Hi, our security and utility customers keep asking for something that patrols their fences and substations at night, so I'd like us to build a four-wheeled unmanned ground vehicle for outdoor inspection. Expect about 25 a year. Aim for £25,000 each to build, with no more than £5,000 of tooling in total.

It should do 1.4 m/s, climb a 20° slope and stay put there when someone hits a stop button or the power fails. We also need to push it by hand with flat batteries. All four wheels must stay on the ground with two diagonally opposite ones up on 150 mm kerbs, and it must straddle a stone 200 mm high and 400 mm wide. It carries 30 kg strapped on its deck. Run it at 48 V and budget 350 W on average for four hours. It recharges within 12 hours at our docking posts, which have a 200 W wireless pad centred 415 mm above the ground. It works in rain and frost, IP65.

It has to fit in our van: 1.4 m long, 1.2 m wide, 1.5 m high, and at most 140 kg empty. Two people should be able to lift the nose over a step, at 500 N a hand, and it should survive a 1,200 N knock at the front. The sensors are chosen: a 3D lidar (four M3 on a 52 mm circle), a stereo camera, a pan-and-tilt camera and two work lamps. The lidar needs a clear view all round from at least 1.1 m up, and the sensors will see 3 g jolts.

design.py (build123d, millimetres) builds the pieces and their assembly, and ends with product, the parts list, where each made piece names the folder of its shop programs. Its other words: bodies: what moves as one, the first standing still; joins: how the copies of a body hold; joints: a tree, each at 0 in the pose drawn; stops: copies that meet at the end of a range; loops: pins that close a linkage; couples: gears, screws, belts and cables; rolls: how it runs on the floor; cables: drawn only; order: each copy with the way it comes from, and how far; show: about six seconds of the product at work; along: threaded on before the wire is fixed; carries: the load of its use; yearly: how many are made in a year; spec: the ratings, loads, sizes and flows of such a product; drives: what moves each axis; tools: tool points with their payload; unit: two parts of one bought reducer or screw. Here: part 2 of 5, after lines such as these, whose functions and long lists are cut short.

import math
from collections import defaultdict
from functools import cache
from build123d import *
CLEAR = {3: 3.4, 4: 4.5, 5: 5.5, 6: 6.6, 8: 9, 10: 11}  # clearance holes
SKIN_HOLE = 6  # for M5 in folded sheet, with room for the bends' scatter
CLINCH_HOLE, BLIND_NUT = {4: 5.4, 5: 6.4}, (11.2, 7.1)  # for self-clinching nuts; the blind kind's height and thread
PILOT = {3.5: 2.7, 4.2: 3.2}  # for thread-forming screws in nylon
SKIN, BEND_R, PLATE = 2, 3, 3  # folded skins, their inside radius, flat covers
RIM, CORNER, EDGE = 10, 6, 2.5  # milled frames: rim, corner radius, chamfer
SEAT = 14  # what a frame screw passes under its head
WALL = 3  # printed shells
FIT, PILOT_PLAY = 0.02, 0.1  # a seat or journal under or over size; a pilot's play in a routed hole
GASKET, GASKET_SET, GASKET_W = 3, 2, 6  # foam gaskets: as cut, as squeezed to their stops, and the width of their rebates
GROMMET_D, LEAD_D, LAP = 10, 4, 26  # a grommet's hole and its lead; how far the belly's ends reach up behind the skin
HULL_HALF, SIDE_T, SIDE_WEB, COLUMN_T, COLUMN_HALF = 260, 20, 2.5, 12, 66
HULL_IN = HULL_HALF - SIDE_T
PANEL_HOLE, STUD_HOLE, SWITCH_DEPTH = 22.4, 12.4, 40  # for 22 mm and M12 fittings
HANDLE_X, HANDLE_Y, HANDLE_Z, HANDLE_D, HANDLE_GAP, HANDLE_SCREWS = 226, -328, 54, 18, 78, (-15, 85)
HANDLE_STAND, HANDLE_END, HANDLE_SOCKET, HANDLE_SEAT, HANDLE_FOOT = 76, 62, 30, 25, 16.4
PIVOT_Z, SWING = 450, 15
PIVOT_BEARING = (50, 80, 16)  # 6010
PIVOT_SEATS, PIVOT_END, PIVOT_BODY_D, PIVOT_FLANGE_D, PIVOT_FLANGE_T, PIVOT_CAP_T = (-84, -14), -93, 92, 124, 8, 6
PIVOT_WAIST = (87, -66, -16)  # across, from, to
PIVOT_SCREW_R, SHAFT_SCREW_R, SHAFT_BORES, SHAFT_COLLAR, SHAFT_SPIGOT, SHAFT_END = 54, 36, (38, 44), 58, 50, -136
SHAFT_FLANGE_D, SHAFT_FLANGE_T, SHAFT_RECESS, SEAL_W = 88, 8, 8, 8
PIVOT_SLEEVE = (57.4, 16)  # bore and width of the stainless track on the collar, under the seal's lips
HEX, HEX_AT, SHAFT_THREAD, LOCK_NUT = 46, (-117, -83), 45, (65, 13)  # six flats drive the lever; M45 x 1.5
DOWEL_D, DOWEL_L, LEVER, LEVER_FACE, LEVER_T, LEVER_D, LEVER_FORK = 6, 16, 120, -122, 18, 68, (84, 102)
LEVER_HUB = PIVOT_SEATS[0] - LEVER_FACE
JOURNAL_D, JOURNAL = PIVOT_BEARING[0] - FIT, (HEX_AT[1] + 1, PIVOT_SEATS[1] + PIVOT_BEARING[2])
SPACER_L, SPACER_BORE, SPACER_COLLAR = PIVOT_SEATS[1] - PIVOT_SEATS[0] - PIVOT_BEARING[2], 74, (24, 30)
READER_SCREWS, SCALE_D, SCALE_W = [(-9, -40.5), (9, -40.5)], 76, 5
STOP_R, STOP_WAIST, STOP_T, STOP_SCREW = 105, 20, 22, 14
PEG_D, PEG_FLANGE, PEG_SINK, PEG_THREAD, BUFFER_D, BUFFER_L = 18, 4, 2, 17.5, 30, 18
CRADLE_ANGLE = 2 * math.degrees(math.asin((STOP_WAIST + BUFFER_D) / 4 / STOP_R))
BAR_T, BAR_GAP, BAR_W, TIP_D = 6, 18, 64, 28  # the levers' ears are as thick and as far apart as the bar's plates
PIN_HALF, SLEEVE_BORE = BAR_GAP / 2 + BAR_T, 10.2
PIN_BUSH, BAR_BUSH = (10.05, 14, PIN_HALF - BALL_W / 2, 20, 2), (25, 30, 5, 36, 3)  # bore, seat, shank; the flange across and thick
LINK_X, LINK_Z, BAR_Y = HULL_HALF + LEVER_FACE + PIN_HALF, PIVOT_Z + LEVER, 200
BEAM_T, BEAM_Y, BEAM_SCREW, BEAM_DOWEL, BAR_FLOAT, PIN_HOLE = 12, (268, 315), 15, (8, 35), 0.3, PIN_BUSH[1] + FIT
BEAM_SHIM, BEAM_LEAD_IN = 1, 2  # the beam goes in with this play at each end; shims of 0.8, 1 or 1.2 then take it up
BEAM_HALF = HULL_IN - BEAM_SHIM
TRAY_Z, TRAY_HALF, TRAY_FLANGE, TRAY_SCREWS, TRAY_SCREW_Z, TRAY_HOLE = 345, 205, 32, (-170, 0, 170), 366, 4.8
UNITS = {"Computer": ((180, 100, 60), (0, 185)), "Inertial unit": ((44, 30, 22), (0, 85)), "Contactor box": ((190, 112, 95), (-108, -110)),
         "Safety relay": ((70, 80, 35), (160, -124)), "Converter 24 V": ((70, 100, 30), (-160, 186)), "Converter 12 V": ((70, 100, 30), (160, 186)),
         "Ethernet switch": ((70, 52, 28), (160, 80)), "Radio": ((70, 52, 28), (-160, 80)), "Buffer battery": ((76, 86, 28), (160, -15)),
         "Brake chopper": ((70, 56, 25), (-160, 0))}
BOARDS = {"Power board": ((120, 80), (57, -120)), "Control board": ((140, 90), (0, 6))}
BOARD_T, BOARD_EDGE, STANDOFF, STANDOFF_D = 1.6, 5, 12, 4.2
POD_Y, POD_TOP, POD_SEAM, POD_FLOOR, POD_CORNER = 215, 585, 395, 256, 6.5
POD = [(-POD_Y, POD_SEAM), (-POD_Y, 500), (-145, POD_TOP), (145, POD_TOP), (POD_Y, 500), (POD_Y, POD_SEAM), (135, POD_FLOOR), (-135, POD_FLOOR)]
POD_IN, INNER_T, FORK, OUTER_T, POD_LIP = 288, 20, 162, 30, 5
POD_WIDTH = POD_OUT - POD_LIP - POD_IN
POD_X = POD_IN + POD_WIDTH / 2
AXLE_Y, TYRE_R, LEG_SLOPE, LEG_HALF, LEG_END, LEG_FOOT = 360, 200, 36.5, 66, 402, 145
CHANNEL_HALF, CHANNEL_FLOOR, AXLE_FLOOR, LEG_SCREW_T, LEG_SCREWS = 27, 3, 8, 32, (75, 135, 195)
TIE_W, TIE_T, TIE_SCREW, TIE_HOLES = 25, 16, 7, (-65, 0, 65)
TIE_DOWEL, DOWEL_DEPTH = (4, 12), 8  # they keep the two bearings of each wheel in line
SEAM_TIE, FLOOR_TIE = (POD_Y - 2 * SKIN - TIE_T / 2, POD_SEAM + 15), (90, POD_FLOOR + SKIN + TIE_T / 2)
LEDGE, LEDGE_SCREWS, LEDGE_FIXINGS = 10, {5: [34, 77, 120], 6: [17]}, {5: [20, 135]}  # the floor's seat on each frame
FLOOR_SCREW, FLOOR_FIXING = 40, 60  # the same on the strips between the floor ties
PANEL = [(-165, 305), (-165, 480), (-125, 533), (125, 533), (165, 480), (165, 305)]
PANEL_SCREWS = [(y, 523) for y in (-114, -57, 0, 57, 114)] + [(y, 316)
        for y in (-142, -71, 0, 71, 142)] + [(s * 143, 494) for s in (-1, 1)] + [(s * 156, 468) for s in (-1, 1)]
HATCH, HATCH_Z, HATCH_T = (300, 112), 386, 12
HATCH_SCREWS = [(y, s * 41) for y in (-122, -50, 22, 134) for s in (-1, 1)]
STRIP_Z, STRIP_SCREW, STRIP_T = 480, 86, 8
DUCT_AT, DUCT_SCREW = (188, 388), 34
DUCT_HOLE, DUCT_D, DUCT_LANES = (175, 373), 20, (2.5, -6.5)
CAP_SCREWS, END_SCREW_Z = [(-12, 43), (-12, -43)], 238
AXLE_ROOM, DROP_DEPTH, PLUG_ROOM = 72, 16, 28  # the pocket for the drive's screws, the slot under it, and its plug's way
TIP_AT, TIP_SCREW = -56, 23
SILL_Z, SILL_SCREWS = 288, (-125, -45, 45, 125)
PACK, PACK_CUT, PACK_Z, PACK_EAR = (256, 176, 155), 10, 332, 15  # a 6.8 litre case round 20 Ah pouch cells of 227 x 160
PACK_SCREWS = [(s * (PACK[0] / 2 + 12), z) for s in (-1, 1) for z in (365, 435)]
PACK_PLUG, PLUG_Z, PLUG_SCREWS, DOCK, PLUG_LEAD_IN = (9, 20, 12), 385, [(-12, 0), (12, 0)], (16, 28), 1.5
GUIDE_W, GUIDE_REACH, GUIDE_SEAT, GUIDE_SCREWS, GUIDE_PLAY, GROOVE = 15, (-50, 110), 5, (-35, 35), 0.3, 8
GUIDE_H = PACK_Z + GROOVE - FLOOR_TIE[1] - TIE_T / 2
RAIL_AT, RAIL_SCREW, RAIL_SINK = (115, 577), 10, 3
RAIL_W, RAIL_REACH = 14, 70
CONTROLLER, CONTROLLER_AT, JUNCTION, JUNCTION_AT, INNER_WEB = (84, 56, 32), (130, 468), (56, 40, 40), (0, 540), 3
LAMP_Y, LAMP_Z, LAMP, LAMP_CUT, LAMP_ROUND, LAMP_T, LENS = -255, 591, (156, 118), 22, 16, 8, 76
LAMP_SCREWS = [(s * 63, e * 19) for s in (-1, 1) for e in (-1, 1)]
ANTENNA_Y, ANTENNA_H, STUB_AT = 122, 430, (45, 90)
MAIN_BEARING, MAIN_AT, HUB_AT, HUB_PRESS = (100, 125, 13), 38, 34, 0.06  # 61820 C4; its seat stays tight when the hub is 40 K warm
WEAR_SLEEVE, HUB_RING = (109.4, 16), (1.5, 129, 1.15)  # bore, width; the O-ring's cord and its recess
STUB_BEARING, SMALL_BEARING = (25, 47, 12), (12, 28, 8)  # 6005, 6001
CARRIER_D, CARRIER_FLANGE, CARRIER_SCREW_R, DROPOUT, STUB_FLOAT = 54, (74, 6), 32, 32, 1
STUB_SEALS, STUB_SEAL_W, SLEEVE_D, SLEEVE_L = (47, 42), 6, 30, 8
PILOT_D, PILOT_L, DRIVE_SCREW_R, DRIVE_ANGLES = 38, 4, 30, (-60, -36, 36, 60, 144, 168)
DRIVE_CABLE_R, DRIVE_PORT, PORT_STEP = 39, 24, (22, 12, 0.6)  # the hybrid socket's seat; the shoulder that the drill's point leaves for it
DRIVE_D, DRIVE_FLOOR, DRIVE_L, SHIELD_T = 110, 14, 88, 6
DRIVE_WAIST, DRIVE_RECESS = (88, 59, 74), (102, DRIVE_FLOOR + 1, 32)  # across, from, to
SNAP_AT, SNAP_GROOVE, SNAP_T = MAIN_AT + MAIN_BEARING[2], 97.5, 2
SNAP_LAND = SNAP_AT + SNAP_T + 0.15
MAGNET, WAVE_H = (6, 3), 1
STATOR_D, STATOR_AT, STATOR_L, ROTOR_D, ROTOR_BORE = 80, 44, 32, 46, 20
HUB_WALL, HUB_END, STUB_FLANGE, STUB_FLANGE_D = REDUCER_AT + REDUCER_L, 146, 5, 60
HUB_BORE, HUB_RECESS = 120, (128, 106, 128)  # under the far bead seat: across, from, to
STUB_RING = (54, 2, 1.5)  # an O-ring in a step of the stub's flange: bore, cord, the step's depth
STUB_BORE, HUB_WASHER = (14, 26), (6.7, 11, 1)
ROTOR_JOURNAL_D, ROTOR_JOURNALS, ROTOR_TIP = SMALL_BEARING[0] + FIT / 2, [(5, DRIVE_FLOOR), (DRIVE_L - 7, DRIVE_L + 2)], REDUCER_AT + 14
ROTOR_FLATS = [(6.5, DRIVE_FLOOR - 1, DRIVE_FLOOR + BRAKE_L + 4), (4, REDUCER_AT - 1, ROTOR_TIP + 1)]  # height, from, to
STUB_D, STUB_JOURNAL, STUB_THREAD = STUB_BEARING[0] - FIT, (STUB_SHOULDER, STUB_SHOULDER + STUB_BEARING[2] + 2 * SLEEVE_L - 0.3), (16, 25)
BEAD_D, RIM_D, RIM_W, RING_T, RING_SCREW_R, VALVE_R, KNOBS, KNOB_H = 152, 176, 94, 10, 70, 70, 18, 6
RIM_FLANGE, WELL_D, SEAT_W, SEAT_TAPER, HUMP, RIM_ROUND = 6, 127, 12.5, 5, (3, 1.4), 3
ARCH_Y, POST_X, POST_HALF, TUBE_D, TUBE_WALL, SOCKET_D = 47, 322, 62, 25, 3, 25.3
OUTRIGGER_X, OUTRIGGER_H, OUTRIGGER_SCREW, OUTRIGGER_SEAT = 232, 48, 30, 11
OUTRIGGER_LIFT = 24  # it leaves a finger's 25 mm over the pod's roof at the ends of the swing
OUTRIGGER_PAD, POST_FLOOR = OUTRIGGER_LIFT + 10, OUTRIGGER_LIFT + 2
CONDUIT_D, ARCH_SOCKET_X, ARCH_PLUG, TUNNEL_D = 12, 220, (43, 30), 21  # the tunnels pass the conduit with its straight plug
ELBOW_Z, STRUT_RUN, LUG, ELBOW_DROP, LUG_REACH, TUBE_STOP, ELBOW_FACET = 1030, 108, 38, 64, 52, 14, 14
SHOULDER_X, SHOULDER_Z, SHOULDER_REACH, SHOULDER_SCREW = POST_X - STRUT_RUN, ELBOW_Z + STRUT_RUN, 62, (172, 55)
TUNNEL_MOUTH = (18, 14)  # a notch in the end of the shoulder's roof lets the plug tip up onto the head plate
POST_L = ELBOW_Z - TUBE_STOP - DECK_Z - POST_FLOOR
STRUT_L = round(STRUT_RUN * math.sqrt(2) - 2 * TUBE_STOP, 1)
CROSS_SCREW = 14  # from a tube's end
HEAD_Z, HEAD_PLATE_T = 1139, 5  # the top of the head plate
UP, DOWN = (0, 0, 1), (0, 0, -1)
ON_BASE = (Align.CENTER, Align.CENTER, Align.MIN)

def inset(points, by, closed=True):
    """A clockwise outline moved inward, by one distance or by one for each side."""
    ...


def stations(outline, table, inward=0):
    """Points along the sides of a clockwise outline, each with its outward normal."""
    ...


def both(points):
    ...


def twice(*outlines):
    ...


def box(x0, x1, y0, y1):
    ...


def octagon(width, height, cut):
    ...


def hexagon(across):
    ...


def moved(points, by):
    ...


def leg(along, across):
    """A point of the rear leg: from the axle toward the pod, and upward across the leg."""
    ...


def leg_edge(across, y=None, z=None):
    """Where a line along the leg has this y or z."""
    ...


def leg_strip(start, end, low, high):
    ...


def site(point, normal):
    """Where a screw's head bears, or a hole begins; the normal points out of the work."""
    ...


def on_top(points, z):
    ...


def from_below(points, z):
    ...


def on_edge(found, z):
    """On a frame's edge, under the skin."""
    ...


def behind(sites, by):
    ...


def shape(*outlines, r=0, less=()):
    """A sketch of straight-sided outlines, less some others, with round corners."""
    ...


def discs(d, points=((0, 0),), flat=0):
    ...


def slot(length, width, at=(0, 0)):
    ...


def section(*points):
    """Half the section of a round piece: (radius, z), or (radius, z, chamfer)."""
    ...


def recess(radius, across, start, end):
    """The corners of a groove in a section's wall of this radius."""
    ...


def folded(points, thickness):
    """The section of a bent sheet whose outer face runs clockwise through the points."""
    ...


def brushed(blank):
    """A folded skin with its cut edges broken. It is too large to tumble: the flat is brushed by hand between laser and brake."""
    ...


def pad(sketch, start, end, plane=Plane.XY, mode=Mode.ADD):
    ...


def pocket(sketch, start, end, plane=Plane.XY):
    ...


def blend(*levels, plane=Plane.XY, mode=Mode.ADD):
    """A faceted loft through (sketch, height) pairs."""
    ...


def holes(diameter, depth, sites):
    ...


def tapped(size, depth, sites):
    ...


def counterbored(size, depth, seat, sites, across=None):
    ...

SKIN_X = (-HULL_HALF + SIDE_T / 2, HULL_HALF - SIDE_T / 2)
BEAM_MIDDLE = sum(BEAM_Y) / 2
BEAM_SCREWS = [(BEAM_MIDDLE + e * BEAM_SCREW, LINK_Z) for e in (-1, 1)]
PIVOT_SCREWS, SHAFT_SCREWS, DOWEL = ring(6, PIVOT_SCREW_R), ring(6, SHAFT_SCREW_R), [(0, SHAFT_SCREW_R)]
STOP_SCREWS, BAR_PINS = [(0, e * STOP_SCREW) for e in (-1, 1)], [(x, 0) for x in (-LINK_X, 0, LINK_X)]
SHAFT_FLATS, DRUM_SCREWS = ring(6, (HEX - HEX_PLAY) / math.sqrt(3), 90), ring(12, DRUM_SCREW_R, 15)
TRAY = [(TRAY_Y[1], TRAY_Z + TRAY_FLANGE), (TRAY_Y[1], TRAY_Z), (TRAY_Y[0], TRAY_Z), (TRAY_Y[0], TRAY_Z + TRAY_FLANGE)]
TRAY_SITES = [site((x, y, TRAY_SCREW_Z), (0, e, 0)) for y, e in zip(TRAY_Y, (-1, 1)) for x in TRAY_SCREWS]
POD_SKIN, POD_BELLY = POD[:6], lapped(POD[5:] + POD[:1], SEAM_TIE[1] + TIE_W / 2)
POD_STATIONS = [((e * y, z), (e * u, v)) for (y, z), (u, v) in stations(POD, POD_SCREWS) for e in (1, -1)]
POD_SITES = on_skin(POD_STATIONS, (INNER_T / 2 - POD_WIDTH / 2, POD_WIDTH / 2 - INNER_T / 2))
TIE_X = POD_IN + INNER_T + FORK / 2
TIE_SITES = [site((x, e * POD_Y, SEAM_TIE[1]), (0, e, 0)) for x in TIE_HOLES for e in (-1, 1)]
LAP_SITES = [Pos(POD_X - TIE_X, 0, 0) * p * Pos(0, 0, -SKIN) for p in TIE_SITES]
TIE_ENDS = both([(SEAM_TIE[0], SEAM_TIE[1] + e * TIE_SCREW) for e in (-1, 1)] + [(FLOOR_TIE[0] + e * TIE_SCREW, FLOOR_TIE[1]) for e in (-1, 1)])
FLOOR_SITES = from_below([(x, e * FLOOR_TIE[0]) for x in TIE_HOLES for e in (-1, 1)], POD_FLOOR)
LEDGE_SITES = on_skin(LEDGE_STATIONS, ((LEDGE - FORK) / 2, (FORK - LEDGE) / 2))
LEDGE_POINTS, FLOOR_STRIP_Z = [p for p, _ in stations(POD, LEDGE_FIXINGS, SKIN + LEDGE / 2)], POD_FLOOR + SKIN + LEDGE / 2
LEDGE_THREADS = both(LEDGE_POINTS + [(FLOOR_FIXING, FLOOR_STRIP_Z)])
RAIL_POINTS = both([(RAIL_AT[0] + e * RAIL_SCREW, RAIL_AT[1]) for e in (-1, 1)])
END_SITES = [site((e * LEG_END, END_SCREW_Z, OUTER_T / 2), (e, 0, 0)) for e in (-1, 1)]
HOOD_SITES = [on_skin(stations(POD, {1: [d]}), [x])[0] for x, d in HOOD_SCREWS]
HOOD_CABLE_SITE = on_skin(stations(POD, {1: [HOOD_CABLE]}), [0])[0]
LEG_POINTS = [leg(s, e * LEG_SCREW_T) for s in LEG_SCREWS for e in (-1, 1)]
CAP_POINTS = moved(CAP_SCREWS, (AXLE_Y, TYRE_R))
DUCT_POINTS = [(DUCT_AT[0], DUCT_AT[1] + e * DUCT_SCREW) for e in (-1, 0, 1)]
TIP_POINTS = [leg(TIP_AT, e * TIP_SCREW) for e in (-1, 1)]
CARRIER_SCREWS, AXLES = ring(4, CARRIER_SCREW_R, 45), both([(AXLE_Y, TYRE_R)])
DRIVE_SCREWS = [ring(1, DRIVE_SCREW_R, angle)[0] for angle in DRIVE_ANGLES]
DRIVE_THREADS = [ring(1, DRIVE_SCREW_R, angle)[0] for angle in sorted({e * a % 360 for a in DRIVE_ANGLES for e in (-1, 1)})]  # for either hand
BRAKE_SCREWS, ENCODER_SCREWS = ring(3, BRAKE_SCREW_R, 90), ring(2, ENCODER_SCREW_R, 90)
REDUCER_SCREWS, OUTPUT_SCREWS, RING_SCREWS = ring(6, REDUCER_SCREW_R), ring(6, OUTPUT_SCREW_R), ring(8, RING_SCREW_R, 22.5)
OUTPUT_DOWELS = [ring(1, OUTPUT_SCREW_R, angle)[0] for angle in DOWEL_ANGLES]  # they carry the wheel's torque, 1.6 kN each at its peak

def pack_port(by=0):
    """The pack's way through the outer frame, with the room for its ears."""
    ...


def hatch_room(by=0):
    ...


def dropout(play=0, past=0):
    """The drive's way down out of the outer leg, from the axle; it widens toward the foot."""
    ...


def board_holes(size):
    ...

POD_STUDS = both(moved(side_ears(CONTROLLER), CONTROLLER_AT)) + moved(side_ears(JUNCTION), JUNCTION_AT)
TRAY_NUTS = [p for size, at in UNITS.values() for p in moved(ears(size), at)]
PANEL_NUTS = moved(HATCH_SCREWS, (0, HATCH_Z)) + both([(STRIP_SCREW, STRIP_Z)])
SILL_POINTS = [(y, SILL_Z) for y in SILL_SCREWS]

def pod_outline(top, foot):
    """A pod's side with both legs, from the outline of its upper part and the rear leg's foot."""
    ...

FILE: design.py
def make_handle_bar():
    length = HANDLE_GAP + 2 * HANDLE_SOCKET
    with BuildPart() as part:
        pad(discs(HANDLE_D), 0, length)
        tapped(6, 18, on_top([(0, 0)], length) + from_below([(0, 0)], 0))
    return part.part


def make_handle_end():
    with BuildPart() as part:
        blend((shape(octagon(24, 24, 5)), 0), (shape(octagon(30, 36, 7)), 22), (shape(octagon(30, 36, 7)), 56),
              (shape(octagon(24, 28, 6)), HANDLE_END))
        holes(HANDLE_D + 0.3, HANDLE_SOCKET, from_below([(0, 0)], 0))
        holes(8, 1.5, [site((s * 15, 0, 27), (s, 0, 0)) for s in (-1, 1)])
        counterbored(6, HANDLE_END - HANDLE_SOCKET, HANDLE_SEAT, on_top([(0, 0)], HANDLE_END), 13)
    return part.part


def make_tray():
    floor = TRAY_Z + PLATE
    cool = [UNITS[name] for name in ("Contactor box", "Safety relay", "Ethernet switch", "Radio", "Buffer battery")]  # they need no heat sink
    windows = [moved(octagon(size[0] - 24, size[1] - 24, 6), at) for size, at in [*BOARDS.values(), *cool]]
    windows += twice(box(76, 114, -36, 115), box(32, 66, 58, 115), box(98, 117, 128, 240))
    with BuildPart() as part:
        extrude(folded(TRAY, PLATE), TRAY_HALF, both=True)
        pocket(shape(*windows, r=5), TRAY_Z, floor)
        holes(CLINCH_HOLE[4], PLATE, TRAY_SITES + on_top(TRAY_NUTS, floor))
        holes(STANDOFF_D, PLATE, on_top([p for size, at in BOARDS.values() for p in moved(board_holes(size), at)], floor))
    return part.part


def bare_board(size):
    with BuildPart() as part:
        pad(shape(box(-size[0] / 2, size[0] / 2, -size[1] / 2, size[1] / 2)), 0, BOARD_T)
        holes(3.2, BOARD_T, on_top(board_holes(size), BOARD_T))
    return part.part


def make_power_board():
    return bare_board(BOARDS["Power board"][0])


def make_control_board():
    return bare_board(BOARDS["Control board"][0])


# ---------------------------------------------------------------- rocker pivots and averaging linkage

def make_pivot_housing():
    seat, body, flange = (PIVOT_BEARING[1] - FIT) / 2, (PIVOT_BODY_D - PILOT_PLAY) / 2, PIVOT_FLANGE_D / 2
    with BuildPart() as part:
        revolve(section((36.5, PIVOT_END, 0.5), (body, PIVOT_END, 1), *recess(body, *PIVOT_WAIST), (body, 0), (flange, 0),
                        (flange, PIVOT_FLANGE_T, 0.5), (seat, PIVOT_FLANGE_T, 1), (seat, PIVOT_SEATS[0]), (36.5, PIVOT_SEATS[0])), Axis.Z)
        holes(CLEAR[6], PIVOT_FLANGE_T, on_top(PIVOT_SCREWS, PIVOT_FLANGE_T))
        tapped(3, 5.5, from_below(READER_SCREWS, PIVOT_END))
    return part.part


def make_pivot_cap():
    spigot, nose = PIVOT_BEARING[1] / 2 - 0.03, PIVOT_SEATS[1] + PIVOT_BEARING[2] - PIVOT_FLANGE_T + 0.1  # end float, so that the flange seats
    with BuildPart() as part:
        revolve(section((34.5, nose), (spigot, nose, 0.5), (spigot, 0), (PIVOT_FLANGE_D / 2, 0), (PIVOT_FLANGE_D / 2, PIVOT_CAP_T, 0.5),
                        (36, PIVOT_CAP_T, 0.5), (36, PIVOT_CAP_T - SEAL_W), (34.5, PIVOT_CAP_T - SEAL_W)), Axis.Z)  # seat of a 58 x 72 x 8 seal
        holes(CLEAR[6], PIVOT_CAP_T, on_top(PIVOT_SCREWS, PIVOT_CAP_T))
    return part.part


def make_outer_spacer():
    bore, r = SPACER_BORE / 2, PIVOT_BEARING[1] / 2 - 0.1
    with BuildPart() as part:
        revolve(section((bore, 0, 0.5), (r, 0, 0.5), (r, SPACER_L, 0.5), (bore, SPACER_L, 0.5)), Axis.Z)
    return part.part


def make_inner_spacer():
    """Its collar lies in the outer spacer, and keeps it in line until the shaft is in."""
    bore, r, collar, (start, end) = PIVOT_BEARING[0] / 2 + 0.1, SHAFT_COLLAR / 2, SPACER_BORE / 2 - 0.3, SPACER_COLLAR
    with BuildPart() as part:
        revolve(section((bore, 0, 1), (r, 0, 0.5), (r, start), (collar, start, 0.5), (collar, end, 0.5), (r, end), (r, SPACER_L, 0.5),
                        (bore, SPACER_L, 1)), Axis.Z)
    return part.part


def make_pivot_shaft():
    r, (narrow, bore), collar, face = JOURNAL_D / 2, [d / 2 for d in SHAFT_BORES], PIVOT_SLEEVE[0] / 2 - FIT, POD_IN - HULL_HALF
    (start, shoulder), flange, back, spigot = JOURNAL, SHAFT_FLANGE_D / 2, face - SHAFT_FLANGE_T, (SHAFT_SPIGOT - PILOT_PLAY) / 2
    with BuildPart() as part:
        revolve(section((narrow, SHAFT_END, 0.5), (SHAFT_THREAD / 2, SHAFT_END, 1), (SHAFT_THREAD / 2, HEX_AT[0]), (r - 0.1, HEX_AT[0], 1.5),
                        (r - 0.1, HEX_AT[1]), (r, start), (r, shoulder), (collar, shoulder, 1), (collar, back), (flange, back, 0.5),
                        (flange, face, 0.5), (spigot, face), (spigot, face + 4, 0.5), (bore, face + 4, 1), (bore, start + 8), (narrow, start + 6)),
                Axis.Z)
        pocket(discs(SHAFT_COLLAR) - shape(SHAFT_FLATS), *HEX_AT)
        tapped(8, SHAFT_FLANGE_T, on_top(SHAFT_SCREWS, face))
        holes(DOWEL_D - FIT, SHAFT_FLANGE_T, on_top(DOWEL, face))
    return part.part


def tapered_arm(hub_d, tip_d, tips):
    with BuildSketch() as sketch:
        Circle(hub_d / 2)
        for x, y in tips:
            length = math.hypot(x, y)
            u, v, lean = x / length, y / length, (hub_d - tip_d) / 2 / length
            sides = [(u * lean - e * v * math.sqrt(1 - lean ** 2), v * lean + e * u * math.sqrt(1 - lean ** 2)) for e in (1, -1)]
            Polygon(*[(a * hub_d / 2, b * hub_d / 2) for a, b in sides], *[(x + a * tip_d / 2, y + b * tip_d / 2) for a, b in sides[::-1]],
                    align=None)
            with Locations((x, y)):
                Circle(tip_d / 2)
    return sketch.sketch


def lever_blank():
    """Its tip is a fork round the link's ball."""
    with BuildPart() as part:
        pad(tapered_arm(74, TIP_D, [(LEVER, 0)]), 0, 2 * PIN_HALF)
        pocket(shape(box(-LEVER, LEVER_FORK[0], -LEVER, LEVER)), LEVER_T, 2 * PIN_HALF)
        pocket(shape(box(LEVER_FORK[1], 2 * LEVER, -LEVER, LEVER)), BAR_T, BAR_T + BAR_GAP)
        pocket(shape([(40, -19), (40, 19), (77, 12), (77, -12)], r=8.5), BAR_T, LEVER_T)
        pad(discs(LEVER_D - 0.05), LEVER_T, LEVER_HUB - 1)
        pad(discs(SHAFT_COLLAR + 2), LEVER_HUB - 1, LEVER_HUB)  # bears on the inner ring only
        holes(HEX - 0.5, LEVER_HUB, on_top([(0, 0)], LEVER_HUB))
        holes(PIN_HOLE, 2 * PIN_HALF, on_top([(LEVER, 0)], 2 * PIN_HALF))
    return part.part


def make_lever():
    blank = lever_blank()
    with BuildPart() as part:
        add(blank)
        pocket(hexagon(HEX), 0, LEVER_HUB)
    return part.part


def make_averaging_bar():
    """One lies above the cross beam and the links' balls, and one below."""
    with BuildPart() as part:
        pad(tapered_arm(BAR_W, TIP_D, both([(LINK_X, 0)])), 0, BAR_T)
        holes(PIN_HOLE, BAR_T, on_top(BAR_PINS, BAR_T))
    return part.part


def make_cross_beam():
    front, back = BEAM_Y
    _, seat, _, flange, _ = BAR_BUSH
    outline = both([(BEAM_HALF, back), (BEAM_HALF, front + BEAM_LEAD_IN), (BEAM_HALF - BEAM_LEAD_IN, front), (HULL_IN - 26, front), (108, BAR_Y + 50),
                    (26, BAR_Y - 26)])
    ends = lambda ys: [site((s * BEAM_HALF, y, 0), (s, 0, 0)) for s in (-1, 1) for y in ys]
    with BuildPart() as part:
        pad(shape(outline), -BEAM_T / 2, BEAM_T / 2)
        fillet([e for e in part.edges().filter_by(Axis.Z) if abs(e.center().X) < BEAM_HALF - BEAM_LEAD_IN - 1], 20)
        pocket(shape(both([(74, back - 18), (74, BAR_Y + 44), (52, BAR_Y + 24)]), r=8), -BEAM_T / 2, BEAM_T / 2)
        pocket(shape(*twice([(86, back - 10), (212, back - 10), (212, front + 10), (86, front - 10)]), r=5.5), 4 - BEAM_T / 2, BEAM_T / 2)
        holes(seat, BEAM_T, on_top([(0, BAR_Y)], BEAM_T / 2))
        holes(flange + 2, BAR_FLOAT, on_top([(0, BAR_Y)], BEAM_T / 2))
        tapped(5, 13, ends([y for y, _ in BEAM_SCREWS]))
        holes(BEAM_DOWEL[0] - FIT, BEAM_DOWEL[1] - SIDE_T + 3, ends([BEAM_MIDDLE]))
    return part.part


def make_beam_shim():
    """It stands up past the beam, as a grip."""
    half = BEAM_Y[1] - BEAM_MIDDLE
    with BuildPart() as part:
        pad(shape(box(-half, half, -BEAM_T / 2 - 2, BEAM_T / 2 + 14), r=3), 0, BEAM_SHIM)
        holes(CLEAR[5], BEAM_SHIM, on_top(both([(BEAM_SCREW, 0)]), BEAM_SHIM))
        holes(CLEAR[BEAM_DOWEL[0]], BEAM_SHIM, on_top([(0, 0)], BEAM_SHIM))
    return part.part


def make_bar_sleeve():
    """A spigot at each end sits in one of the bar's plates."""
    r, spigot, bore, half, end = BAR_BUSH[0] / 2 - 0.03, PIN_BUSH[1] / 2, SLEEVE_BORE / 2, BAR_GAP / 2, PIN_HALF - 0.3
    with BuildPart() as part:
        revolve(section((bore, -end), (spigot, -end, 0.5), (spigot, -half), (r, -half, 0.5), (r, half, 0.5), (spigot, half), (spigot, end, 0.5),
                        (bore, end)), Axis.Z)
    return part.part


def make_stop_block():
    """On the pod, under the pivot; at each end of the swing a buffer lies in one of its cradles."""
    a, ease = math.radians(CRADLE_ANGLE), 1
    cradle = STOP_R * math.sin(a) + ease * math.cos(a), STOP_R * (1 - math.cos(a)) + ease * math.sin(a)
    with BuildPart() as part:
        pad(shape(box(-18, 18, -STOP_SCREW - 11, STOP_SCREW + 11), r=3), 0, STOP_T)
        holes(BUFFER_D + 2 * ease, STOP_T, on_top(both([cradle]), STOP_T))
        tapped(10, STOP_T, on_top(STOP_SCREWS, STOP_T))
    return part.part


def make_stop_peg():
    """Its flange is sunk in the side frame; the buffer is pushed over the lip at its end."""
    r, flange, top = PEG_D / 2, (BUFFER_D - PILOT_PLAY) / 2, PEG_FLANGE + BUFFER_L
    with BuildPart() as part:
        revolve(section((0, 0), (flange, 0, 0.3), (flange, PEG_FLANGE, 0.3), (r, PEG_FLANGE), (r, top), (r + 1, top), (r + 1, top + 2, 1),
                        (0, top + 2)), Axis.Z)
        tapped(10, PEG_THREAD, from_below([(0, 0)], 0))
    return part.part


# ---------------------------------------------------------------- pods

def at_axles(points):
    """Points round the drive's axis, its x up the leg, on both legs."""
    return both([leg(x, y) for x, y in points])


def make_outer_frame():
    foot = [leg_edge(LEG_HALF, y=LEG_END), (LEG_END, LEG_FOOT + 23), (LEG_END - 22, LEG_FOOT), leg_edge(-LEG_HALF, z=LEG_FOOT)]
    bands = [both([(133.5, 571), (116, 539)]), both([(145, 300), (152, 280)]),
             *twice([(146, 564), (200, 498), (174, 484), (131, 538)], [(173, 474), (203, 489), (203, 446), (173, 446)], leg_strip(35, 212, 43, 58),
                    leg_strip(40, 178, -58, -43))]
    hollows = [both([(139, 573), (203, 495), (203, 428), (154, 428), (154, 454)]), both([(135, 334), (135, 279), (72, 279), (72, 267)]),
               *twice(leg_strip(26, 215, 37, 61), [leg(200, -37), leg(200, -61), leg(6, -61), leg(-4, -54), leg(6, -41), leg(30, -37)])]
    channel = [leg(45, -CHANNEL_HALF), leg_edge(-CHANNEL_HALF, y=DUCT_HOLE[0] - 11), *moved([(-11, 11), (14, 11)], DUCT_HOLE),
               leg(205, CHANNEL_HALF), leg(45, CHANNEL_HALF)]
    port, ear_room = pack_port()
    with BuildPart() as part:
        pad(shape(pod_outline(inset(POD, SKIN), foot), r=POD_CORNER), 0, OUTER_T - POD_LIP)
        pad(shape(pod_outline(POD, foot), r=POD_CORNER), OUTER_T - POD_LIP, OUTER_T)
        chamfer(part.faces().sort_by(Axis.Z)[-1].edges(), EDGE)
        pocket(shape(*bands, r=3.5), OUTER_T - 3, OUTER_T)
        pocket(shape(*hollows, r=5.5), 0, OUTER_T - 5.5)
        pad(discs(9, PANEL_SCREWS), OUTER_T - 14, OUTER_T)  # these keep the panel's threads blind
        pocket(shape(*pack_port(GASKET_W), r=5.5), OUTER_T - GASKET_SET, OUTER_T)
        pocket(shape(port, r=6.5), 0, OUTER_T)
        pocket(shape(ear_room, r=5.5), PACK_EAR, OUTER_T)
        pocket(shape(*twice(channel), r=5.5), CHANNEL_FLOOR, OUTER_T)  # for the motor cables
        pocket(discs(AXLE_ROOM, AXLES), AXLE_FLOOR, OUTER_T)
        pocket(shape(*twice(leg_strip(10, 60, -22, 17)), r=5.5), AXLE_FLOOR, OUTER_T)
        holes(PILOT_D, AXLE_FLOOR, on_top(AXLES, AXLE_FLOOR))
        pocket(shape(*[moved(dropout(past=1), axle) for axle in AXLES]), 0, DROP_DEPTH)
        holes(CLEAR[6], AXLE_FLOOR, on_top(at_axles(DRIVE_SCREWS), AXLE_FLOOR))
        holes(PLUG_ROOM, AXLE_FLOOR, on_top(at_axles([(DRIVE_CABLE_R, 0)]), AXLE_FLOOR))
        holes(DUCT_D, CHANNEL_FLOOR, on_top(both([DUCT_HOLE]), CHANNEL_FLOOR))
        counterbored(5, OUTER_T, SEAT, on_top(TIE_ENDS, OUTER_T))
        counterbored(4, OUTER_T, OUTER_T - RAIL_SINK, on_top(RAIL_POINTS, OUTER_T), 8.5)
        holes(TIE_DOWEL[0] + FIT, DOWEL_DEPTH, from_below(both([SEAM_TIE]), 0))
        tapped(5, PACK_EAR, on_top(PACK_SCREWS, PACK_EAR))
        tapped(4, 9, on_top(PANEL_SCREWS, OUTER_T))
        tapped(4, 11, on_top(both(LEG_POINTS + CAP_POINTS[:1] + DUCT_POINTS[1:]), OUTER_T) + from_below(LEDGE_THREADS, 0) + END_SITES)
        tapped(4, OUTER_T - DROP_DEPTH, on_top(both(CAP_POINTS[1:]), OUTER_T))
        tapped(5, RIM + 2, on_edge(POD_STATIONS, OUTER_T - POD_LIP - INNER_T / 2))
    return part.part

def make_inner_frame():
    foot = [leg(10, LEG_HALF), leg(-80, 34), leg(-80, -34), leg(10, -LEG_HALF)]
    feet = [[leg(34, 61), leg(9, 61), leg(-75, 31), leg(-75, -31), leg(-53, -31), leg(0, 34), leg(34, 34)],
            [leg(34, -22), leg(4, -38), leg(-10, -53), leg(11, -61), leg(34, -61)]]
    hollows = [both([(48, 573), (48, 505)]), *twice([(12, 330), (156, 330), (134, 279), (72, 279), (72, 267), (12, 267)],
                                                    [(54, 573), (139, 573), (203, 495), (203, 428), (54, 428)],
                                                    [(48, 421), (193, 421), (193, 392), (162, 337), (17, 337), (17, 392)])]
    with BuildPart() as part:
        pad(shape(pod_outline(inset(POD, SKIN), foot), r=POD_CORNER), 0, INNER_T)
        pocket(shape(*hollows, r=5.5), INNER_WEB, INNER_T)
        pocket(shape(*twice(leg_strip(40, 222, 3, LEG_HALF - 5), leg_strip(40, 208, 5 - LEG_HALF, -3)), r=5.5), 0, INNER_T - 3)
        pocket(shape(*twice(*feet), r=5.5), 12, INNER_T)
        holes(92, SHAFT_RECESS, on_top([(0, PIVOT_Z)], INNER_T))
        holes(SHAFT_SPIGOT, INNER_T, on_top([(0, PIVOT_Z)], INNER_T))
        holes(CLEAR[8], INNER_T, on_top(moved(SHAFT_SCREWS, (0, PIVOT_Z)), INNER_T))
        holes(DOWEL_D + FIT, INNER_T, from_below(moved(DOWEL, (0, PIVOT_Z)), 0))
        holes(CLEAR[10], INNER_T, on_top(moved(STOP_SCREWS, (0, PIVOT_Z - STOP_R)), INNER_T))
        holes(CARRIER_D, INNER_T, on_top(AXLES, INNER_T))
        pocket(shape(*twice(box(AXLE_Y - DROPOUT / 2, AXLE_Y + DROPOUT / 2, 0, TYRE_R))), 0, INNER_T)  # the wheel drops out here
        counterbored(5, INNER_T, SEAT, from_below(TIE_ENDS, 0))
        holes(TIE_DOWEL[0] + FIT, DOWEL_DEPTH, on_top(both([SEAM_TIE]), INNER_T))
        tapped(4, 11, on_top(LEDGE_THREADS, INNER_T))
        holes(4, INNER_WEB, on_top(POD_STUDS, INNER_WEB))  # clinch studs
        holes(CLINCH_HOLE[4], INNER_WEB, on_top(SILL_POINTS, INNER_WEB))
        tapped(4, 10, from_below(both(TIP_POINTS + moved(CARRIER_SCREWS, AXLES[0])), 0) + on_top(moved(PLUG_SCREWS, (0, PLUG_Z)), INNER_T))
        tapped(5, RIM + 2, on_edge(POD_STATIONS, INNER_T / 2))
    return part.part


def tie(upper, lower=()):
    with BuildPart() as part:
        Box(FORK, TIE_W, TIE_T)
        tapped(5, 10, on_top([(x, 0) for x in upper], TIE_T / 2))
        if lower:
            tapped(5, 11.5, from_below([(x, 0) for x in lower], -TIE_T / 2))
        tapped(5, 13, [site((s * FORK / 2, e * TIE_SCREW, 0), (s, 0, 0)) for s in (-1, 1) for e in (-1, 1)])
    return part.part


def make_seam_tie():
    bar = tie([x + POD_X - TIE_X for x in TIE_HOLES])
    with BuildPart() as part:
        add(bar)
        holes(TIE_DOWEL[0] - FIT, DOWEL_DEPTH, [site((s * FORK / 2, 0, 0), (s, 0, 0)) for s in (-1, 1)])
    return part.part


def make_floor_tie():
    return tie(GUIDE_SCREWS, TIE_HOLES)


def make_floor_ledge():
    """From a floor tie round the floor's bend to a seam tie; the floor is bedded on its edge."""
    start, top = FLOOR_TIE[0] + TIE_W / 2 + 0.3, SEAM_TIE[1] - TIE_W / 2 - 0.3
    face = [(POD_BELLY[0][0], top), *POD_BELLY[1:3], (start, POD_FLOOR)]
    (_, knee, heel, toe), seat = inset(face, SKIN + LEDGE, closed=False), inset(face, SKIN, closed=False)
    with BuildSketch() as outline:
        add(shape([*seat, toe, heel, knee, (knee[0], top)]))
        fillet([v for v in outline.vertices() if start + 1 < v.X and v.Y < top - 1], BEND_R)
    with BuildPart() as part:
        pad(outline.sketch, 0, LEDGE)
        holes(CLEAR[4], LEDGE, on_top(LEDGE_POINTS, LEDGE))
        tapped(4, LEDGE, on_edge(stations(POD, LEDGE_SCREWS), LEDGE / 2))
    return part.part


def make_floor_strip():
    half = FLOOR_TIE[0] - TIE_W / 2 - 0.3
    with BuildPart() as part:
        pad(shape(box(-half, half, -LEDGE / 2, LEDGE / 2)), 0, LEDGE)
        holes(CLEAR[4], LEDGE, on_top(both([(FLOOR_FIXING, 0)]), LEDGE))
        tapped(4, LEDGE, [site((s * FLOOR_SCREW, -LEDGE / 2, LEDGE / 2), (0, -1, 0)) for s in (-1, 1)])
    return part.part


def make_pack_guide():
    """It runs in a groove of the pack. Its ramp reaches over the port's sill."""
    back, tip = GUIDE_REACH
    outline = [(back, 0), (back, GUIDE_H), (tip - 22, GUIDE_H), (tip, GUIDE_H - 7), (48, 0)]
    with BuildPart() as part:
        pad(shape(outline, r=2), -GUIDE_W / 2, GUIDE_W / 2)
        pocket(shape(box(-26, 26, 8, GUIDE_H - 8), [(44, 8), (44, GUIDE_H - 8), (97, GUIDE_H - 8)], r=5.5), -GUIDE_W / 2, GUIDE_W / 2)
        counterbored(5, GUIDE_H, GUIDE_SEAT, [site((x, GUIDE_H, 0), (0, 1, 0)) for x in GUIDE_SCREWS])
    return part.part


def make_pack_rail():
    """Between the pack and the pod's roof. It keeps a half-drawn pack from tipping, and shuts out one that is upside down."""
    low, top = PACK_Z + PACK[1] + 2 * GUIDE_PLAY, POD_TOP - SKIN
    web = [(low, 0), (top, 0), (top, 12 - RAIL_REACH), (low, -RAIL_REACH)]
    with BuildPart() as part:
        pad(shape(web, [(low, 0), (low, 5), (low + 4, PACK_EAR), (low + 14, PACK_EAR), (low + 14, 0)]), -RAIL_W / 2, RAIL_W / 2, Plane.YZ)
        pocket(shape(inset(web, [9, 14, 8, 10]), r=6), -RAIL_W / 2, RAIL_W / 2, Plane.YZ)
        pad(shape(box(-RAIL_SCREW - 6, RAIL_SCREW + 6, RAIL_AT[1] - 6, top)), -15, 0)
        holes(PILOT[4.2], 13, on_top(both([(RAIL_SCREW, RAIL_AT[1])]), 0))
    return part.part


def make_dropout_block():
    """It shuts the outer leg's slot, and the leg cap's lower screw pins it there."""
    with BuildPart() as part:
        pad(shape(dropout(0.3)), 0.3, DROP_DEPTH)
        pocket(discs(AXLE_ROOM), 0, DROP_DEPTH)
        pocket(shape(box(-3, 3, -TYRE_R, 0)), DROP_DEPTH - 5, DROP_DEPTH)  # drain
        holes(4.2, 8, on_top(both(CAP_SCREWS[1:]), DROP_DEPTH))
    return part.part


def make_pod_skin():
    with BuildPart() as part:
        extrude(folded(POD_SKIN, SKIN), POD_WIDTH / 2, both=True)
        holes(SKIN_HOLE, SKIN, POD_SITES + TIE_SITES)
        holes(GROMMET_D, SKIN, [HOOD_CABLE_SITE])
        holes(CLEAR[4], SKIN, HOOD_SITES)
        holes(16.4, SKIN, on_top([(0, ANTENNA_Y)], POD_TOP))
        holes(STUD_HOLE, SKIN, on_top(both([STUB_AT]), POD_TOP))
    return part.part


def pod_floor_blank():
    with BuildPart() as part:
        extrude(folded(POD_BELLY, SKIN), FORK / 2 - 0.2, both=True)
        holes(SKIN_HOLE, SKIN, FLOOR_SITES + LAP_SITES)
        holes(SKIN_HOLE - 1, SKIN, LEDGE_SITES)
    return part.part


def make_pod_floor():
    return brushed(pod_floor_blank())


def make_side_panel():
    with BuildPart() as part:
        pad(shape(PANEL, r=CORNER), 0, PLATE)
        pocket(shape(box(-125, 125, HATCH_Z - 25, HATCH_Z + 25), r=10), 0, PLATE)  # to the pack's switch and fuse
        holes(CLEAR[4], PLATE, on_top(PANEL_SCREWS, PLATE))
        holes(GROMMET_D, PLATE, on_top([(0, STRIP_Z)], PLATE))
        holes(CLINCH_HOLE[4], PLATE, on_top(PANEL_NUTS, PLATE))
    return part.part


def make_panel_gasket():
    with BuildPart() as part:
        pad(shape(*pack_port(GASKET_W - 0.5), r=5.5), 0, GASKET)
        pocket(shape(*pack_port(0.5), r=5.5), 0, GASKET)
    return part.part


def make_hatch():
    w, h = HATCH[0] / 2, HATCH[1] / 2
    bays = [box(a + 6, b - 6, math.copysign(h - 20, y), math.copysign(h - 4, y)) for (a, y), (b, _) in zip(HATCH_SCREWS, HATCH_SCREWS[2:])]
    with BuildPart() as part:
        pad(shape(box(-w, w, -h, h), r=8), 0, HATCH_T)
        chamfer(part.faces().sort_by(Axis.Z)[-1].edges(), 4)
        pocket(shape(box(34, 126, -33, 33), r=3.5), HATCH_T - 1.5, HATCH_T)
        pocket(hatch_room(GASKET_W + 1), 0, GASKET_SET)
        pocket(hatch_room() + shape(*bays, r=6.5), 0, HATCH_T - 3.5)
        holes(CLEAR[4], HATCH_T, on_top(HATCH_SCREWS, HATCH_T))
    return part.part


def make_hatch_gasket():
    with BuildPart() as part:
        pad(hatch_room(GASKET_W + 0.5), 0, GASKET)
        pocket(hatch_room(0.5), 0, GASKET)
    return part.part


def make_strip_bezel():
    with BuildPart() as part:
        blend((shape(octagon(200, 46, 4)), 0), (shape(octagon(194, 40, 4)), STRIP_T))
        holes(CLEAR[4], STRIP_T, on_top(both([(STRIP_SCREW, 0)]), STRIP_T))
        holes(GROMMET_D + 6, STRIP_T, on_top([(0, 0)], STRIP_T))
    return part.part


CAP = [(-48, -27), (-48, 27), (-24, 51), (18, 51), (40, 29), (40, -29), (18, -51), (-24, -51)]


def make_leg_cover():
    half = LEG_SCREW_T + 7
    top = DUCT_AT[1] + 48
    with BuildPart() as part:
        pad(shape([leg(0, -half), leg_edge(-half, y=DUCT_AT[0] - 21), (DUCT_AT[0] - 21, top), (DUCT_AT[0] + 21, top),
                   leg_edge(half, y=DUCT_AT[0] + 21), leg(0, half)], r=4), 0, SKIN)
        pad(shape(moved(CAP, AXLES[0]), r=4), 0, SKIN)
        holes(AXLE_ROOM, SKIN, on_top(AXLES[:1], SKIN))  # to the drive's screws and encoder
        holes(CLEAR[4], SKIN, on_top(LEG_POINTS + CAP_POINTS + DUCT_POINTS[1:], SKIN))
        holes(CLINCH_HOLE[4], SKIN, on_top(DUCT_POINTS[:1], SKIN))
    return part.part


def make_leg_cap():
    base, ridge = [(-46, -24), (-46, 24), (-34, 36), (26, 36), (38, 24), (38, -24), (26, -36), (-34, -36)], moved(octagon(56, 12, 3), (2, 0))
    with BuildPart() as part:
        pad(shape(CAP, r=4), 0, WALL)
        blend((shape(base), WALL), (shape(ridge[5:] + ridge[:5]), 24))
        blend((shape(inset(base, 4)), 0), (shape(inset(ridge[5:] + ridge[:5], 1)), 24 - WALL), mode=Mode.SUBTRACT)
        holes(CLEAR[4], WALL, on_top(CAP_SCREWS, WALL))
    return part.part


def make_duct_cover():
    with BuildPart() as part:
        blend((shape(octagon(40, 94, 8)), 0), (shape(octagon(40, 94, 8)), 7), (shape(octagon(30, 84, 6)), 13))
        counterbored(4, 13, WALL, on_top([(0, e * DUCT_SCREW) for e in (-1, 0, 1)], 13))
    return part.part


def make_tip_block():
    with BuildPart() as part:
        pad(slot(2 * TIP_SCREW + 12, 12), 0, PLATE)
        pad(shape(box(-17, 17, -19, 19), r=6), 0, 14)
        fillet(part.faces().sort_by(Axis.Z)[-1].edges(), 3)
        holes(CLEAR[4], PLATE, on_top(both([(TIP_SCREW, 0)]), PLATE))
    return part.part


def make_sill_cover():
    with BuildPart() as part:
        pad(shape(box(-145, 145, -12, 12), r=4), 0, SKIN)
        holes(CLEAR[4], SKIN, on_top([(y, 0) for y in SILL_SCREWS], SKIN))
    return part.part


LAMP_FACE = Plane(origin=(0, LAMP_Y, LAMP_Z), x_dir=(1, 0, 0), z_dir=(0, -1, 0))


def make_lamp_hood():
    """In the frame of the pod's skin."""
    (low, _), (high, _) = stations(POD, {1: [14, 104]})
    top, bottom = LAMP_Z + LAMP[1] / 2, LAMP_Z - LAMP[1] / 2
    side = [(LAMP_Y, bottom), (LAMP_Y, top), (-186, top), (-158, top - 38), high, low]
    front = both([*octagon(*LAMP, LAMP_CUT)[:2], (LAMP[0] / 2, -32), (38, -LAMP[1])])
    with BuildPart() as room:
        pad(shape(inset(front, WALL), r=LAMP_ROUND - WALL), -130, 0, LAMP_FACE)
        pad(shape(inset(side, [11, WALL, WALL, WALL, 12, WALL])), -100, 100, Plane.YZ, Mode.INTERSECT)
    with BuildPart() as part:
        pad(shape(front, r=LAMP_ROUND), -130, 0, LAMP_FACE)
        pad(shape(side), -100, 100, Plane.YZ, Mode.INTERSECT)
        add(room.part, mode=Mode.SUBTRACT)
        pocket(shape(octagon(LENS + 6, LENS + 6, 4)), -12, 0, LAMP_FACE)
        holes(PILOT[4.2], 13, [LAMP_FACE.location * s for s in on_top(LAMP_SCREWS, 0)] + behind(HOOD_SITES, 0))
        holes(GROMMET_D + 6, 13, behind([HOOD_CABLE_SITE], 0))
        holes(5, 25, from_below([(x, low[0] - 14) for x in (-30, 0, 30)], low[1]))  # drain and air
    return part.part


# ---------------------------------------------------------------- wheel drives

def make_motor_housing():
    pilot, drum, seat, bore = (PILOT_D - PILOT_PLAY) / 2, DRIVE_D / 2, (MAIN_BEARING[0] - FIT) / 2, STATOR_D / 2
    small, under, tail = (SMALL_BEARING[1] - FIT / 2) / 2, DRIVE_FLOOR - SMALL_BEARING[2], MAIN_BEARING[0] / 2 - 0.5
    track, track_at, (narrow, seat_depth, point) = WEAR_SLEEVE[0] / 2 - FIT, MAIN_AT - WEAR_SLEEVE[1], PORT_STEP
    with BuildPart() as part:
        revolve(section((11.5, -PILOT_L), (pilot, -PILOT_L, 0.5), (pilot, 0), (drum, 0, 1), (drum, track_at), (track, track_at),
                        (track, MAIN_AT, 0.5), (seat, MAIN_AT), *recess(seat, SNAP_GROOVE, SNAP_AT, SNAP_LAND), (seat, SNAP_LAND + 3),
                        (tail, SNAP_LAND + 5), *recess(tail, *DRIVE_WAIST), (tail, DRIVE_L, 0.5), (bore, DRIVE_L, 0.5), (bore, STATOR_AT),
                        (bore - 0.5, STATOR_AT), *recess(bore - 0.5, *DRIVE_RECESS)[::-1], (bore - 0.5, DRIVE_FLOOR), (small, DRIVE_FLOOR, 0.5),
                        (small, under), (11.5, under)), Axis.Z)
        tapped(6, 9.5, from_below(DRIVE_THREADS, 0))
        holes(narrow, DRIVE_RECESS[1], from_below([(DRIVE_CABLE_R, 0)], 0))
        holes(DRIVE_PORT, seat_depth, from_below([(DRIVE_CABLE_R, 0)], 0))
        with Locations((DRIVE_CABLE_R, 0, seat_depth)):
            Cone(DRIVE_PORT / 2, narrow / 2, point, align=ON_BASE, mode=Mode.SUBTRACT)
        tapped(3, 5, from_below(ENCODER_SCREWS, -PILOT_L))
        tapped(3, 9, on_top(BRAKE_SCREWS, DRIVE_FLOOR))
        tapped(4, 10, on_top(REDUCER_SCREWS, DRIVE_L))
    return part.part


def make_end_shield():
    spigot, small, rim = STATOR_D / 2 - 0.02, (SMALL_BEARING[1] + FIT) / 2, MAIN_BEARING[0] / 2 - 0.5
    nose = ROTOR_JOURNALS[1][0] - DRIVE_L
    with BuildPart() as part:
        revolve(section((small, nose, 0.5), (small + 5, nose, 0.5), (small + 5, -3), (spigot, -3, 0.5), (spigot, 0), (rim, 0), (rim, SHIELD_T, 0.5),
                        (25, SHIELD_T, 0.5), (25, SHIELD_T - 2), (12, SHIELD_T - 2), (12, 2), (small, 2)), Axis.Z)
        holes(CLEAR[4], SHIELD_T, on_top(REDUCER_SCREWS, SHIELD_T))
    return part.part


def make_rotor_shaft():
    r, seat, (near, far) = ROTOR_JOURNAL_D / 2, ROTOR_BORE / 2 - 0.02, ROTOR_JOURNALS
    with BuildPart() as part:
        revolve(section((0, 0), (MAGNET[0] / 2 + 0.05, 0), (MAGNET[0] / 2 + 0.05, -1), (5, -1, 0.5), (5, near[0]), (r, near[0], 0.5), (r, near[1]),
                        (7.5, near[1], 0.5), (7.5, STATOR_AT), (seat, STATOR_AT, 0.5), (seat, STATOR_AT + STATOR_L), (12, STATOR_AT + STATOR_L),
                        (12, far[0] - 3), (8, far[0] - 3), (8, far[0]), (r, far[0]), (r, far[1], 0.5), (4.98, far[1]), (4.98, ROTOR_TIP, 0.5),
                        (0, ROTOR_TIP)), Axis.Z)
        for height, start, end in ROTOR_FLATS:
            pocket(shape(box(-8, 8, height, 8)), start, end)
    return part.part


def rim_contour():
    """Half of a tubeless rim, from its flange inward: tapered bead seat, hump and 45 degree flank. Each point is (radius, depth)."""
    toe = BEAD_D / 2 - SEAT_W * math.tan(math.radians(SEAT_TAPER))
    crest, depth = toe + HUMP[1], SEAT_W + HUMP[0]
    return [(BEAD_D / 2, 0), (toe, SEAT_W), (crest, depth), (WELL_D / 2, depth + crest - WELL_D / 2)]


def make_hub():
    seat, bore, far, (_, recess_d, recess_depth) = (MAIN_BEARING[1] - HUB_PRESS) / 2, HUB_BORE / 2, HUB_AT + RIM_W, HUB_RING
    bed = [(r, HUB_AT + depth) for r, depth in rim_contour()[1:]] + [(r, far - depth) for r, depth in rim_contour()[::-1]]
    with BuildPart() as part:
        with BuildSketch(Plane.XZ) as outline:
            add(Plane.XZ.to_local_coords(section(
                (seat, HUB_AT + recess_depth, 0.3), (recess_d / 2, HUB_AT + recess_depth), (recess_d / 2, HUB_AT), (BEAD_D / 2, HUB_AT, 1), *bed,
                (RIM_D / 2, far, 1.5), (RIM_D / 2, far + RIM_FLANGE, 1.5), (64, far + RIM_FLANGE), (64, HUB_END, 2), (10, HUB_END, 0.5),
                (10, HUB_WALL), (bore, HUB_WALL), *recess(bore, *HUB_RECESS)[::-1], (bore, SNAP_AT), (seat, SNAP_AT))))
            fillet([v for v in outline.vertices() if any(math.dist((v.X, v.Y), p) < 0.01 for p in bed)], RIM_ROUND)
        revolve(axis=Axis.Z)
        tapped(5, 12, from_below(RING_SCREWS, HUB_AT))
        holes(CLEAR[6], HUB_END - HUB_WALL, on_top(OUTPUT_SCREWS, HUB_END))
        holes(DOWEL_D - FIT, HUB_END - HUB_WALL, on_top(OUTPUT_DOWELS, HUB_END))
        tapped(8, 11, on_top([(VALVE_R, 0)], far + RIM_FLANGE))
        holes(4, RIM_W / 2, on_top([(VALVE_R, 0)], far + RIM_FLANGE))
    return part.part


def make_rim_ring():
    """Its spigot centres the seal, and clamps the main bearing's outer ring."""
    spigot, nose = (MAIN_BEARING[1] - HUB_PRESS) / 2 - FIT, MAIN_AT - HUB_AT + 2 * FIT
    with BuildPart() as part:
        revolve(section((60, nose), (spigot, nose, 0.5), (spigot, 0), (RIM_D / 2, 0, 1.5), (RIM_D / 2, -RING_T - 2, 1.5), (82, -RING_T - 2, 1),
                        (82, -RING_T), (65, -RING_T, 0.5), (65, -2), (60, -2)), Axis.Z)  # seat of a 110 x 130 x 8 seal
        holes(CLEAR[5], RING_T, from_below(RING_SCREWS, -RING_T))
    return part.part


def make_bearing_carrier():
    """It bridges the inner leg's dropout. The bearing floats in it between two seals, so the fork's width needs no setting."""
    r, seat, mouth, (flange, thick) = (CARRIER_D - PILOT_PLAY) / 2, (STUB_BEARING[1] + FIT) / 2, STUB_SEALS[1] / 2, CARRIER_FLANGE
    with BuildPart() as part:
        revolve(section((seat, -INNER_T, 0.5), (r, -INNER_T, 0.5), (r, 0), (flange / 2, 0), (flange / 2, thick, 0.5), (mouth, thick, 0.5), (mouth, 0),
                        (seat, 0)), Axis.Z)
        holes(CLEAR[4], thick, on_top(CARRIER_SCREWS, thick))
    return part.part


def make_seal_sleeve():
    """A stainless track for a seal's lip, clamped beside the stub bearing."""
    bore, r = STUB_BEARING[0] / 2 + FIT, SLEEVE_D / 2
    with BuildPart() as part:
        revolve(section((bore, 0), (r, 0, 0.5), (r, SLEEVE_L, 0.5), (bore, SLEEVE_L)), Axis.Z)
    return part.part


def make_stub_axle():
    """Its flange lies bare on the hub, and keeps the dowels in."""
    r, collar, (shoulder, end), (size, length) = STUB_D / 2, SLEEVE_D / 2, STUB_JOURNAL, STUB_THREAD
    flange, land, step, (bore, deep) = STUB_FLANGE_D / 2, STUB_RING[0] / 2, STUB_RING[2], STUB_BORE
    with BuildPart() as part:
        revolve(section((0, deep - 4), (bore / 2, deep - 4), (bore / 2, -4), (9.98, -4, 0.5), (9.98, 0), (land, 0), (land, step), (flange, step),
                        (flange, STUB_FLANGE, 0.5), (collar, STUB_FLANGE), (collar, shoulder), (r, shoulder), (r, end, 0.5), (size / 2, end),
                        (size / 2, end + length, 1.5), (0, end + length)), Axis.Z)
        holes(CLEAR[6], STUB_FLANGE, on_top(OUTPUT_SCREWS, STUB_FLANGE))
    return part.part


# ---------------------------------------------------------------- arch and head

def make_outrigger():
    """x from the post's axis, outward; it stands on the deck and reaches over the pod."""
    inner, edge, half = OUTRIGGER_X - POST_X, HULL_HALF - POST_X, POST_HALF + LUG / 2
    posts = [(0, e * POST_HALF) for e in (-1, 1)]
    with BuildPart() as part:
        pad(shape([(inner, -45), (inner, 45), (-LUG / 2, half), (LUG / 2, half), (LUG / 2, -half), (-LUG / 2, -half)], r=6), 0, OUTRIGGER_PAD)
        pad(shape(*[box(-LUG / 2, LUG / 2, y - LUG / 2, y + LUG / 2) for _, y in posts], r=6), OUTRIGGER_PAD, OUTRIGGER_H)
        pocket(shape(box(edge, LUG, -100, 100)), 0, OUTRIGGER_LIFT)
        pocket(shape([(inner + 10, -14), (inner + 10, 14), (5, 36), (5, -36)], r=8.5), 0, OUTRIGGER_PAD)
        holes(SOCKET_D, OUTRIGGER_H - POST_FLOOR, on_top(posts, OUTRIGGER_H))
        holes(8, OUTRIGGER_H, on_top(posts, OUTRIGGER_H))
        counterbored(6, OUTRIGGER_PAD, OUTRIGGER_SEAT, on_top([(SKIN_X[1] - POST_X, e * OUTRIGGER_SCREW) for e in (-1, 1)], OUTRIGGER_PAD))
        holes(CLEAR[5], LUG, [site((0, e * half, POST_FLOOR + CROSS_SCREW), (0, e, 0)) for e in (-1, 1)])
    return part.part


def arch_tube(length):
    with BuildPart() as part:
        pad(discs(TUBE_D), 0, length)
        holes(TUBE_D - 2 * TUBE_WALL, length, on_top([(0, 0)], length))
        tapped(5, TUBE_D, [site((0, TUBE_D / 2, z), (0, 1, 0)) for z in (CROSS_SCREW, length - CROSS_SCREW)])
    return part.part


def make_post():
    return arch_tube(POST_L)


def make_strut():
    return arch_tube(STRUT_L)


def arm(way):
    """A plane at an arch fitting's bend, its z along one of the arms."""
    return Plane(origin=(0, 0, 0), x_dir=(0, 1, 0), z_dir=way)


def knuckle(first, second):
    """A faceted bar round a mitred bend; each arm is (way, length)."""
    with BuildPart() as part:
        for (way, length), (other, _) in ((first, second), (second, first)):
            with BuildPart(mode=Mode.PRIVATE) as half:
                pad(shape(octagon(2 * POST_HALF + LUG, LUG, 7)), -LUG, length, arm(way))
                split(bisect_by=Plane(origin=(0, 0, 0), z_dir=Vector(way).normalized() - Vector(other).normalized()))
            add(half.part)
    return part.part


def sockets(way, length):
    """Two tube sockets with their cross holes, and the arch between them."""
    plane = arm(way)
    gap = POST_HALF - LUG / 2
    pocket(shape(both([(gap, length + 1), (gap, length - 14), (gap - 24, length - 36)])), -LUG, LUG,
           Plane(origin=(0, 0, 0), x_dir=plane.x_dir, z_dir=plane.x_dir.cross(plane.z_dir)))
    holes(SOCKET_D, length - TUBE_STOP, [plane.location * Pos(e * POST_HALF, 0, length) for e in (-1, 1)])
    holes(CLEAR[5], LUG - 1, cross_sites(way))


def cross_sites(way):
    return [arm(way).location * site((e * (POST_HALF + LUG / 2), 0, TUBE_STOP + CROSS_SCREW), (e, 0, 0)) for e in (-1, 1)]


def cable_way(*corners):
    with BuildLine() as path:
        FilletPolyline(*corners, radius=45)
    start = Plane(origin=corners[0], z_dir=Vector(corners[1]) - Vector(corners[0]))
    sweep(start * discs(TUNNEL_D), path.line, mode=Mode.SUBTRACT)


RISING, FALLING = (-1, 0, 1), (1, 0, -1)


def make_elbow():
    corner = -(Vector(DOWN) + Vector(RISING).normalized()).normalized()
    with BuildPart() as part:
        add(knuckle((DOWN, ELBOW_DROP), (RISING, LUG_REACH)))
        split(bisect_by=Plane(origin=corner * ELBOW_FACET, z_dir=corner), keep=Keep.BOTTOM)
        sockets(DOWN, ELBOW_DROP)
        sockets(RISING, LUG_REACH)
        cable_way((0, 0, -ELBOW_DROP), (0, 0, 0), (-LUG_REACH, 0, LUG_REACH))
    return part.part


def make_shoulder():
    plate, lift = HEAD_Z - SHOULDER_Z, LUG / 2 - TUNNEL_D / 2 - 2.5
    with BuildPart() as part:
        add(knuckle((FALLING, LUG_REACH), ((-1, 0, 0), SHOULDER_REACH)))
        sockets(FALLING, LUG_REACH)
        pocket(shape(box(-SHOULDER_REACH, -22, -100, 100)), -LUG, plate)
        holes(CLEAR[5], LUG, on_top([(SHOULDER_SCREW[0] - SHOULDER_X, e * SHOULDER_SCREW[1]) for e in (-1, 1)], LUG / 2))
        cable_way((LUG_REACH, 0, -LUG_REACH), (-lift, 0, lift), (-SHOULDER_REACH - 5, 0, lift))
        pocket(slot(2 * TUNNEL_MOUTH[1], TUNNEL_MOUTH[0], (-SHOULDER_REACH, 0)), lift, LUG)
    return part.part
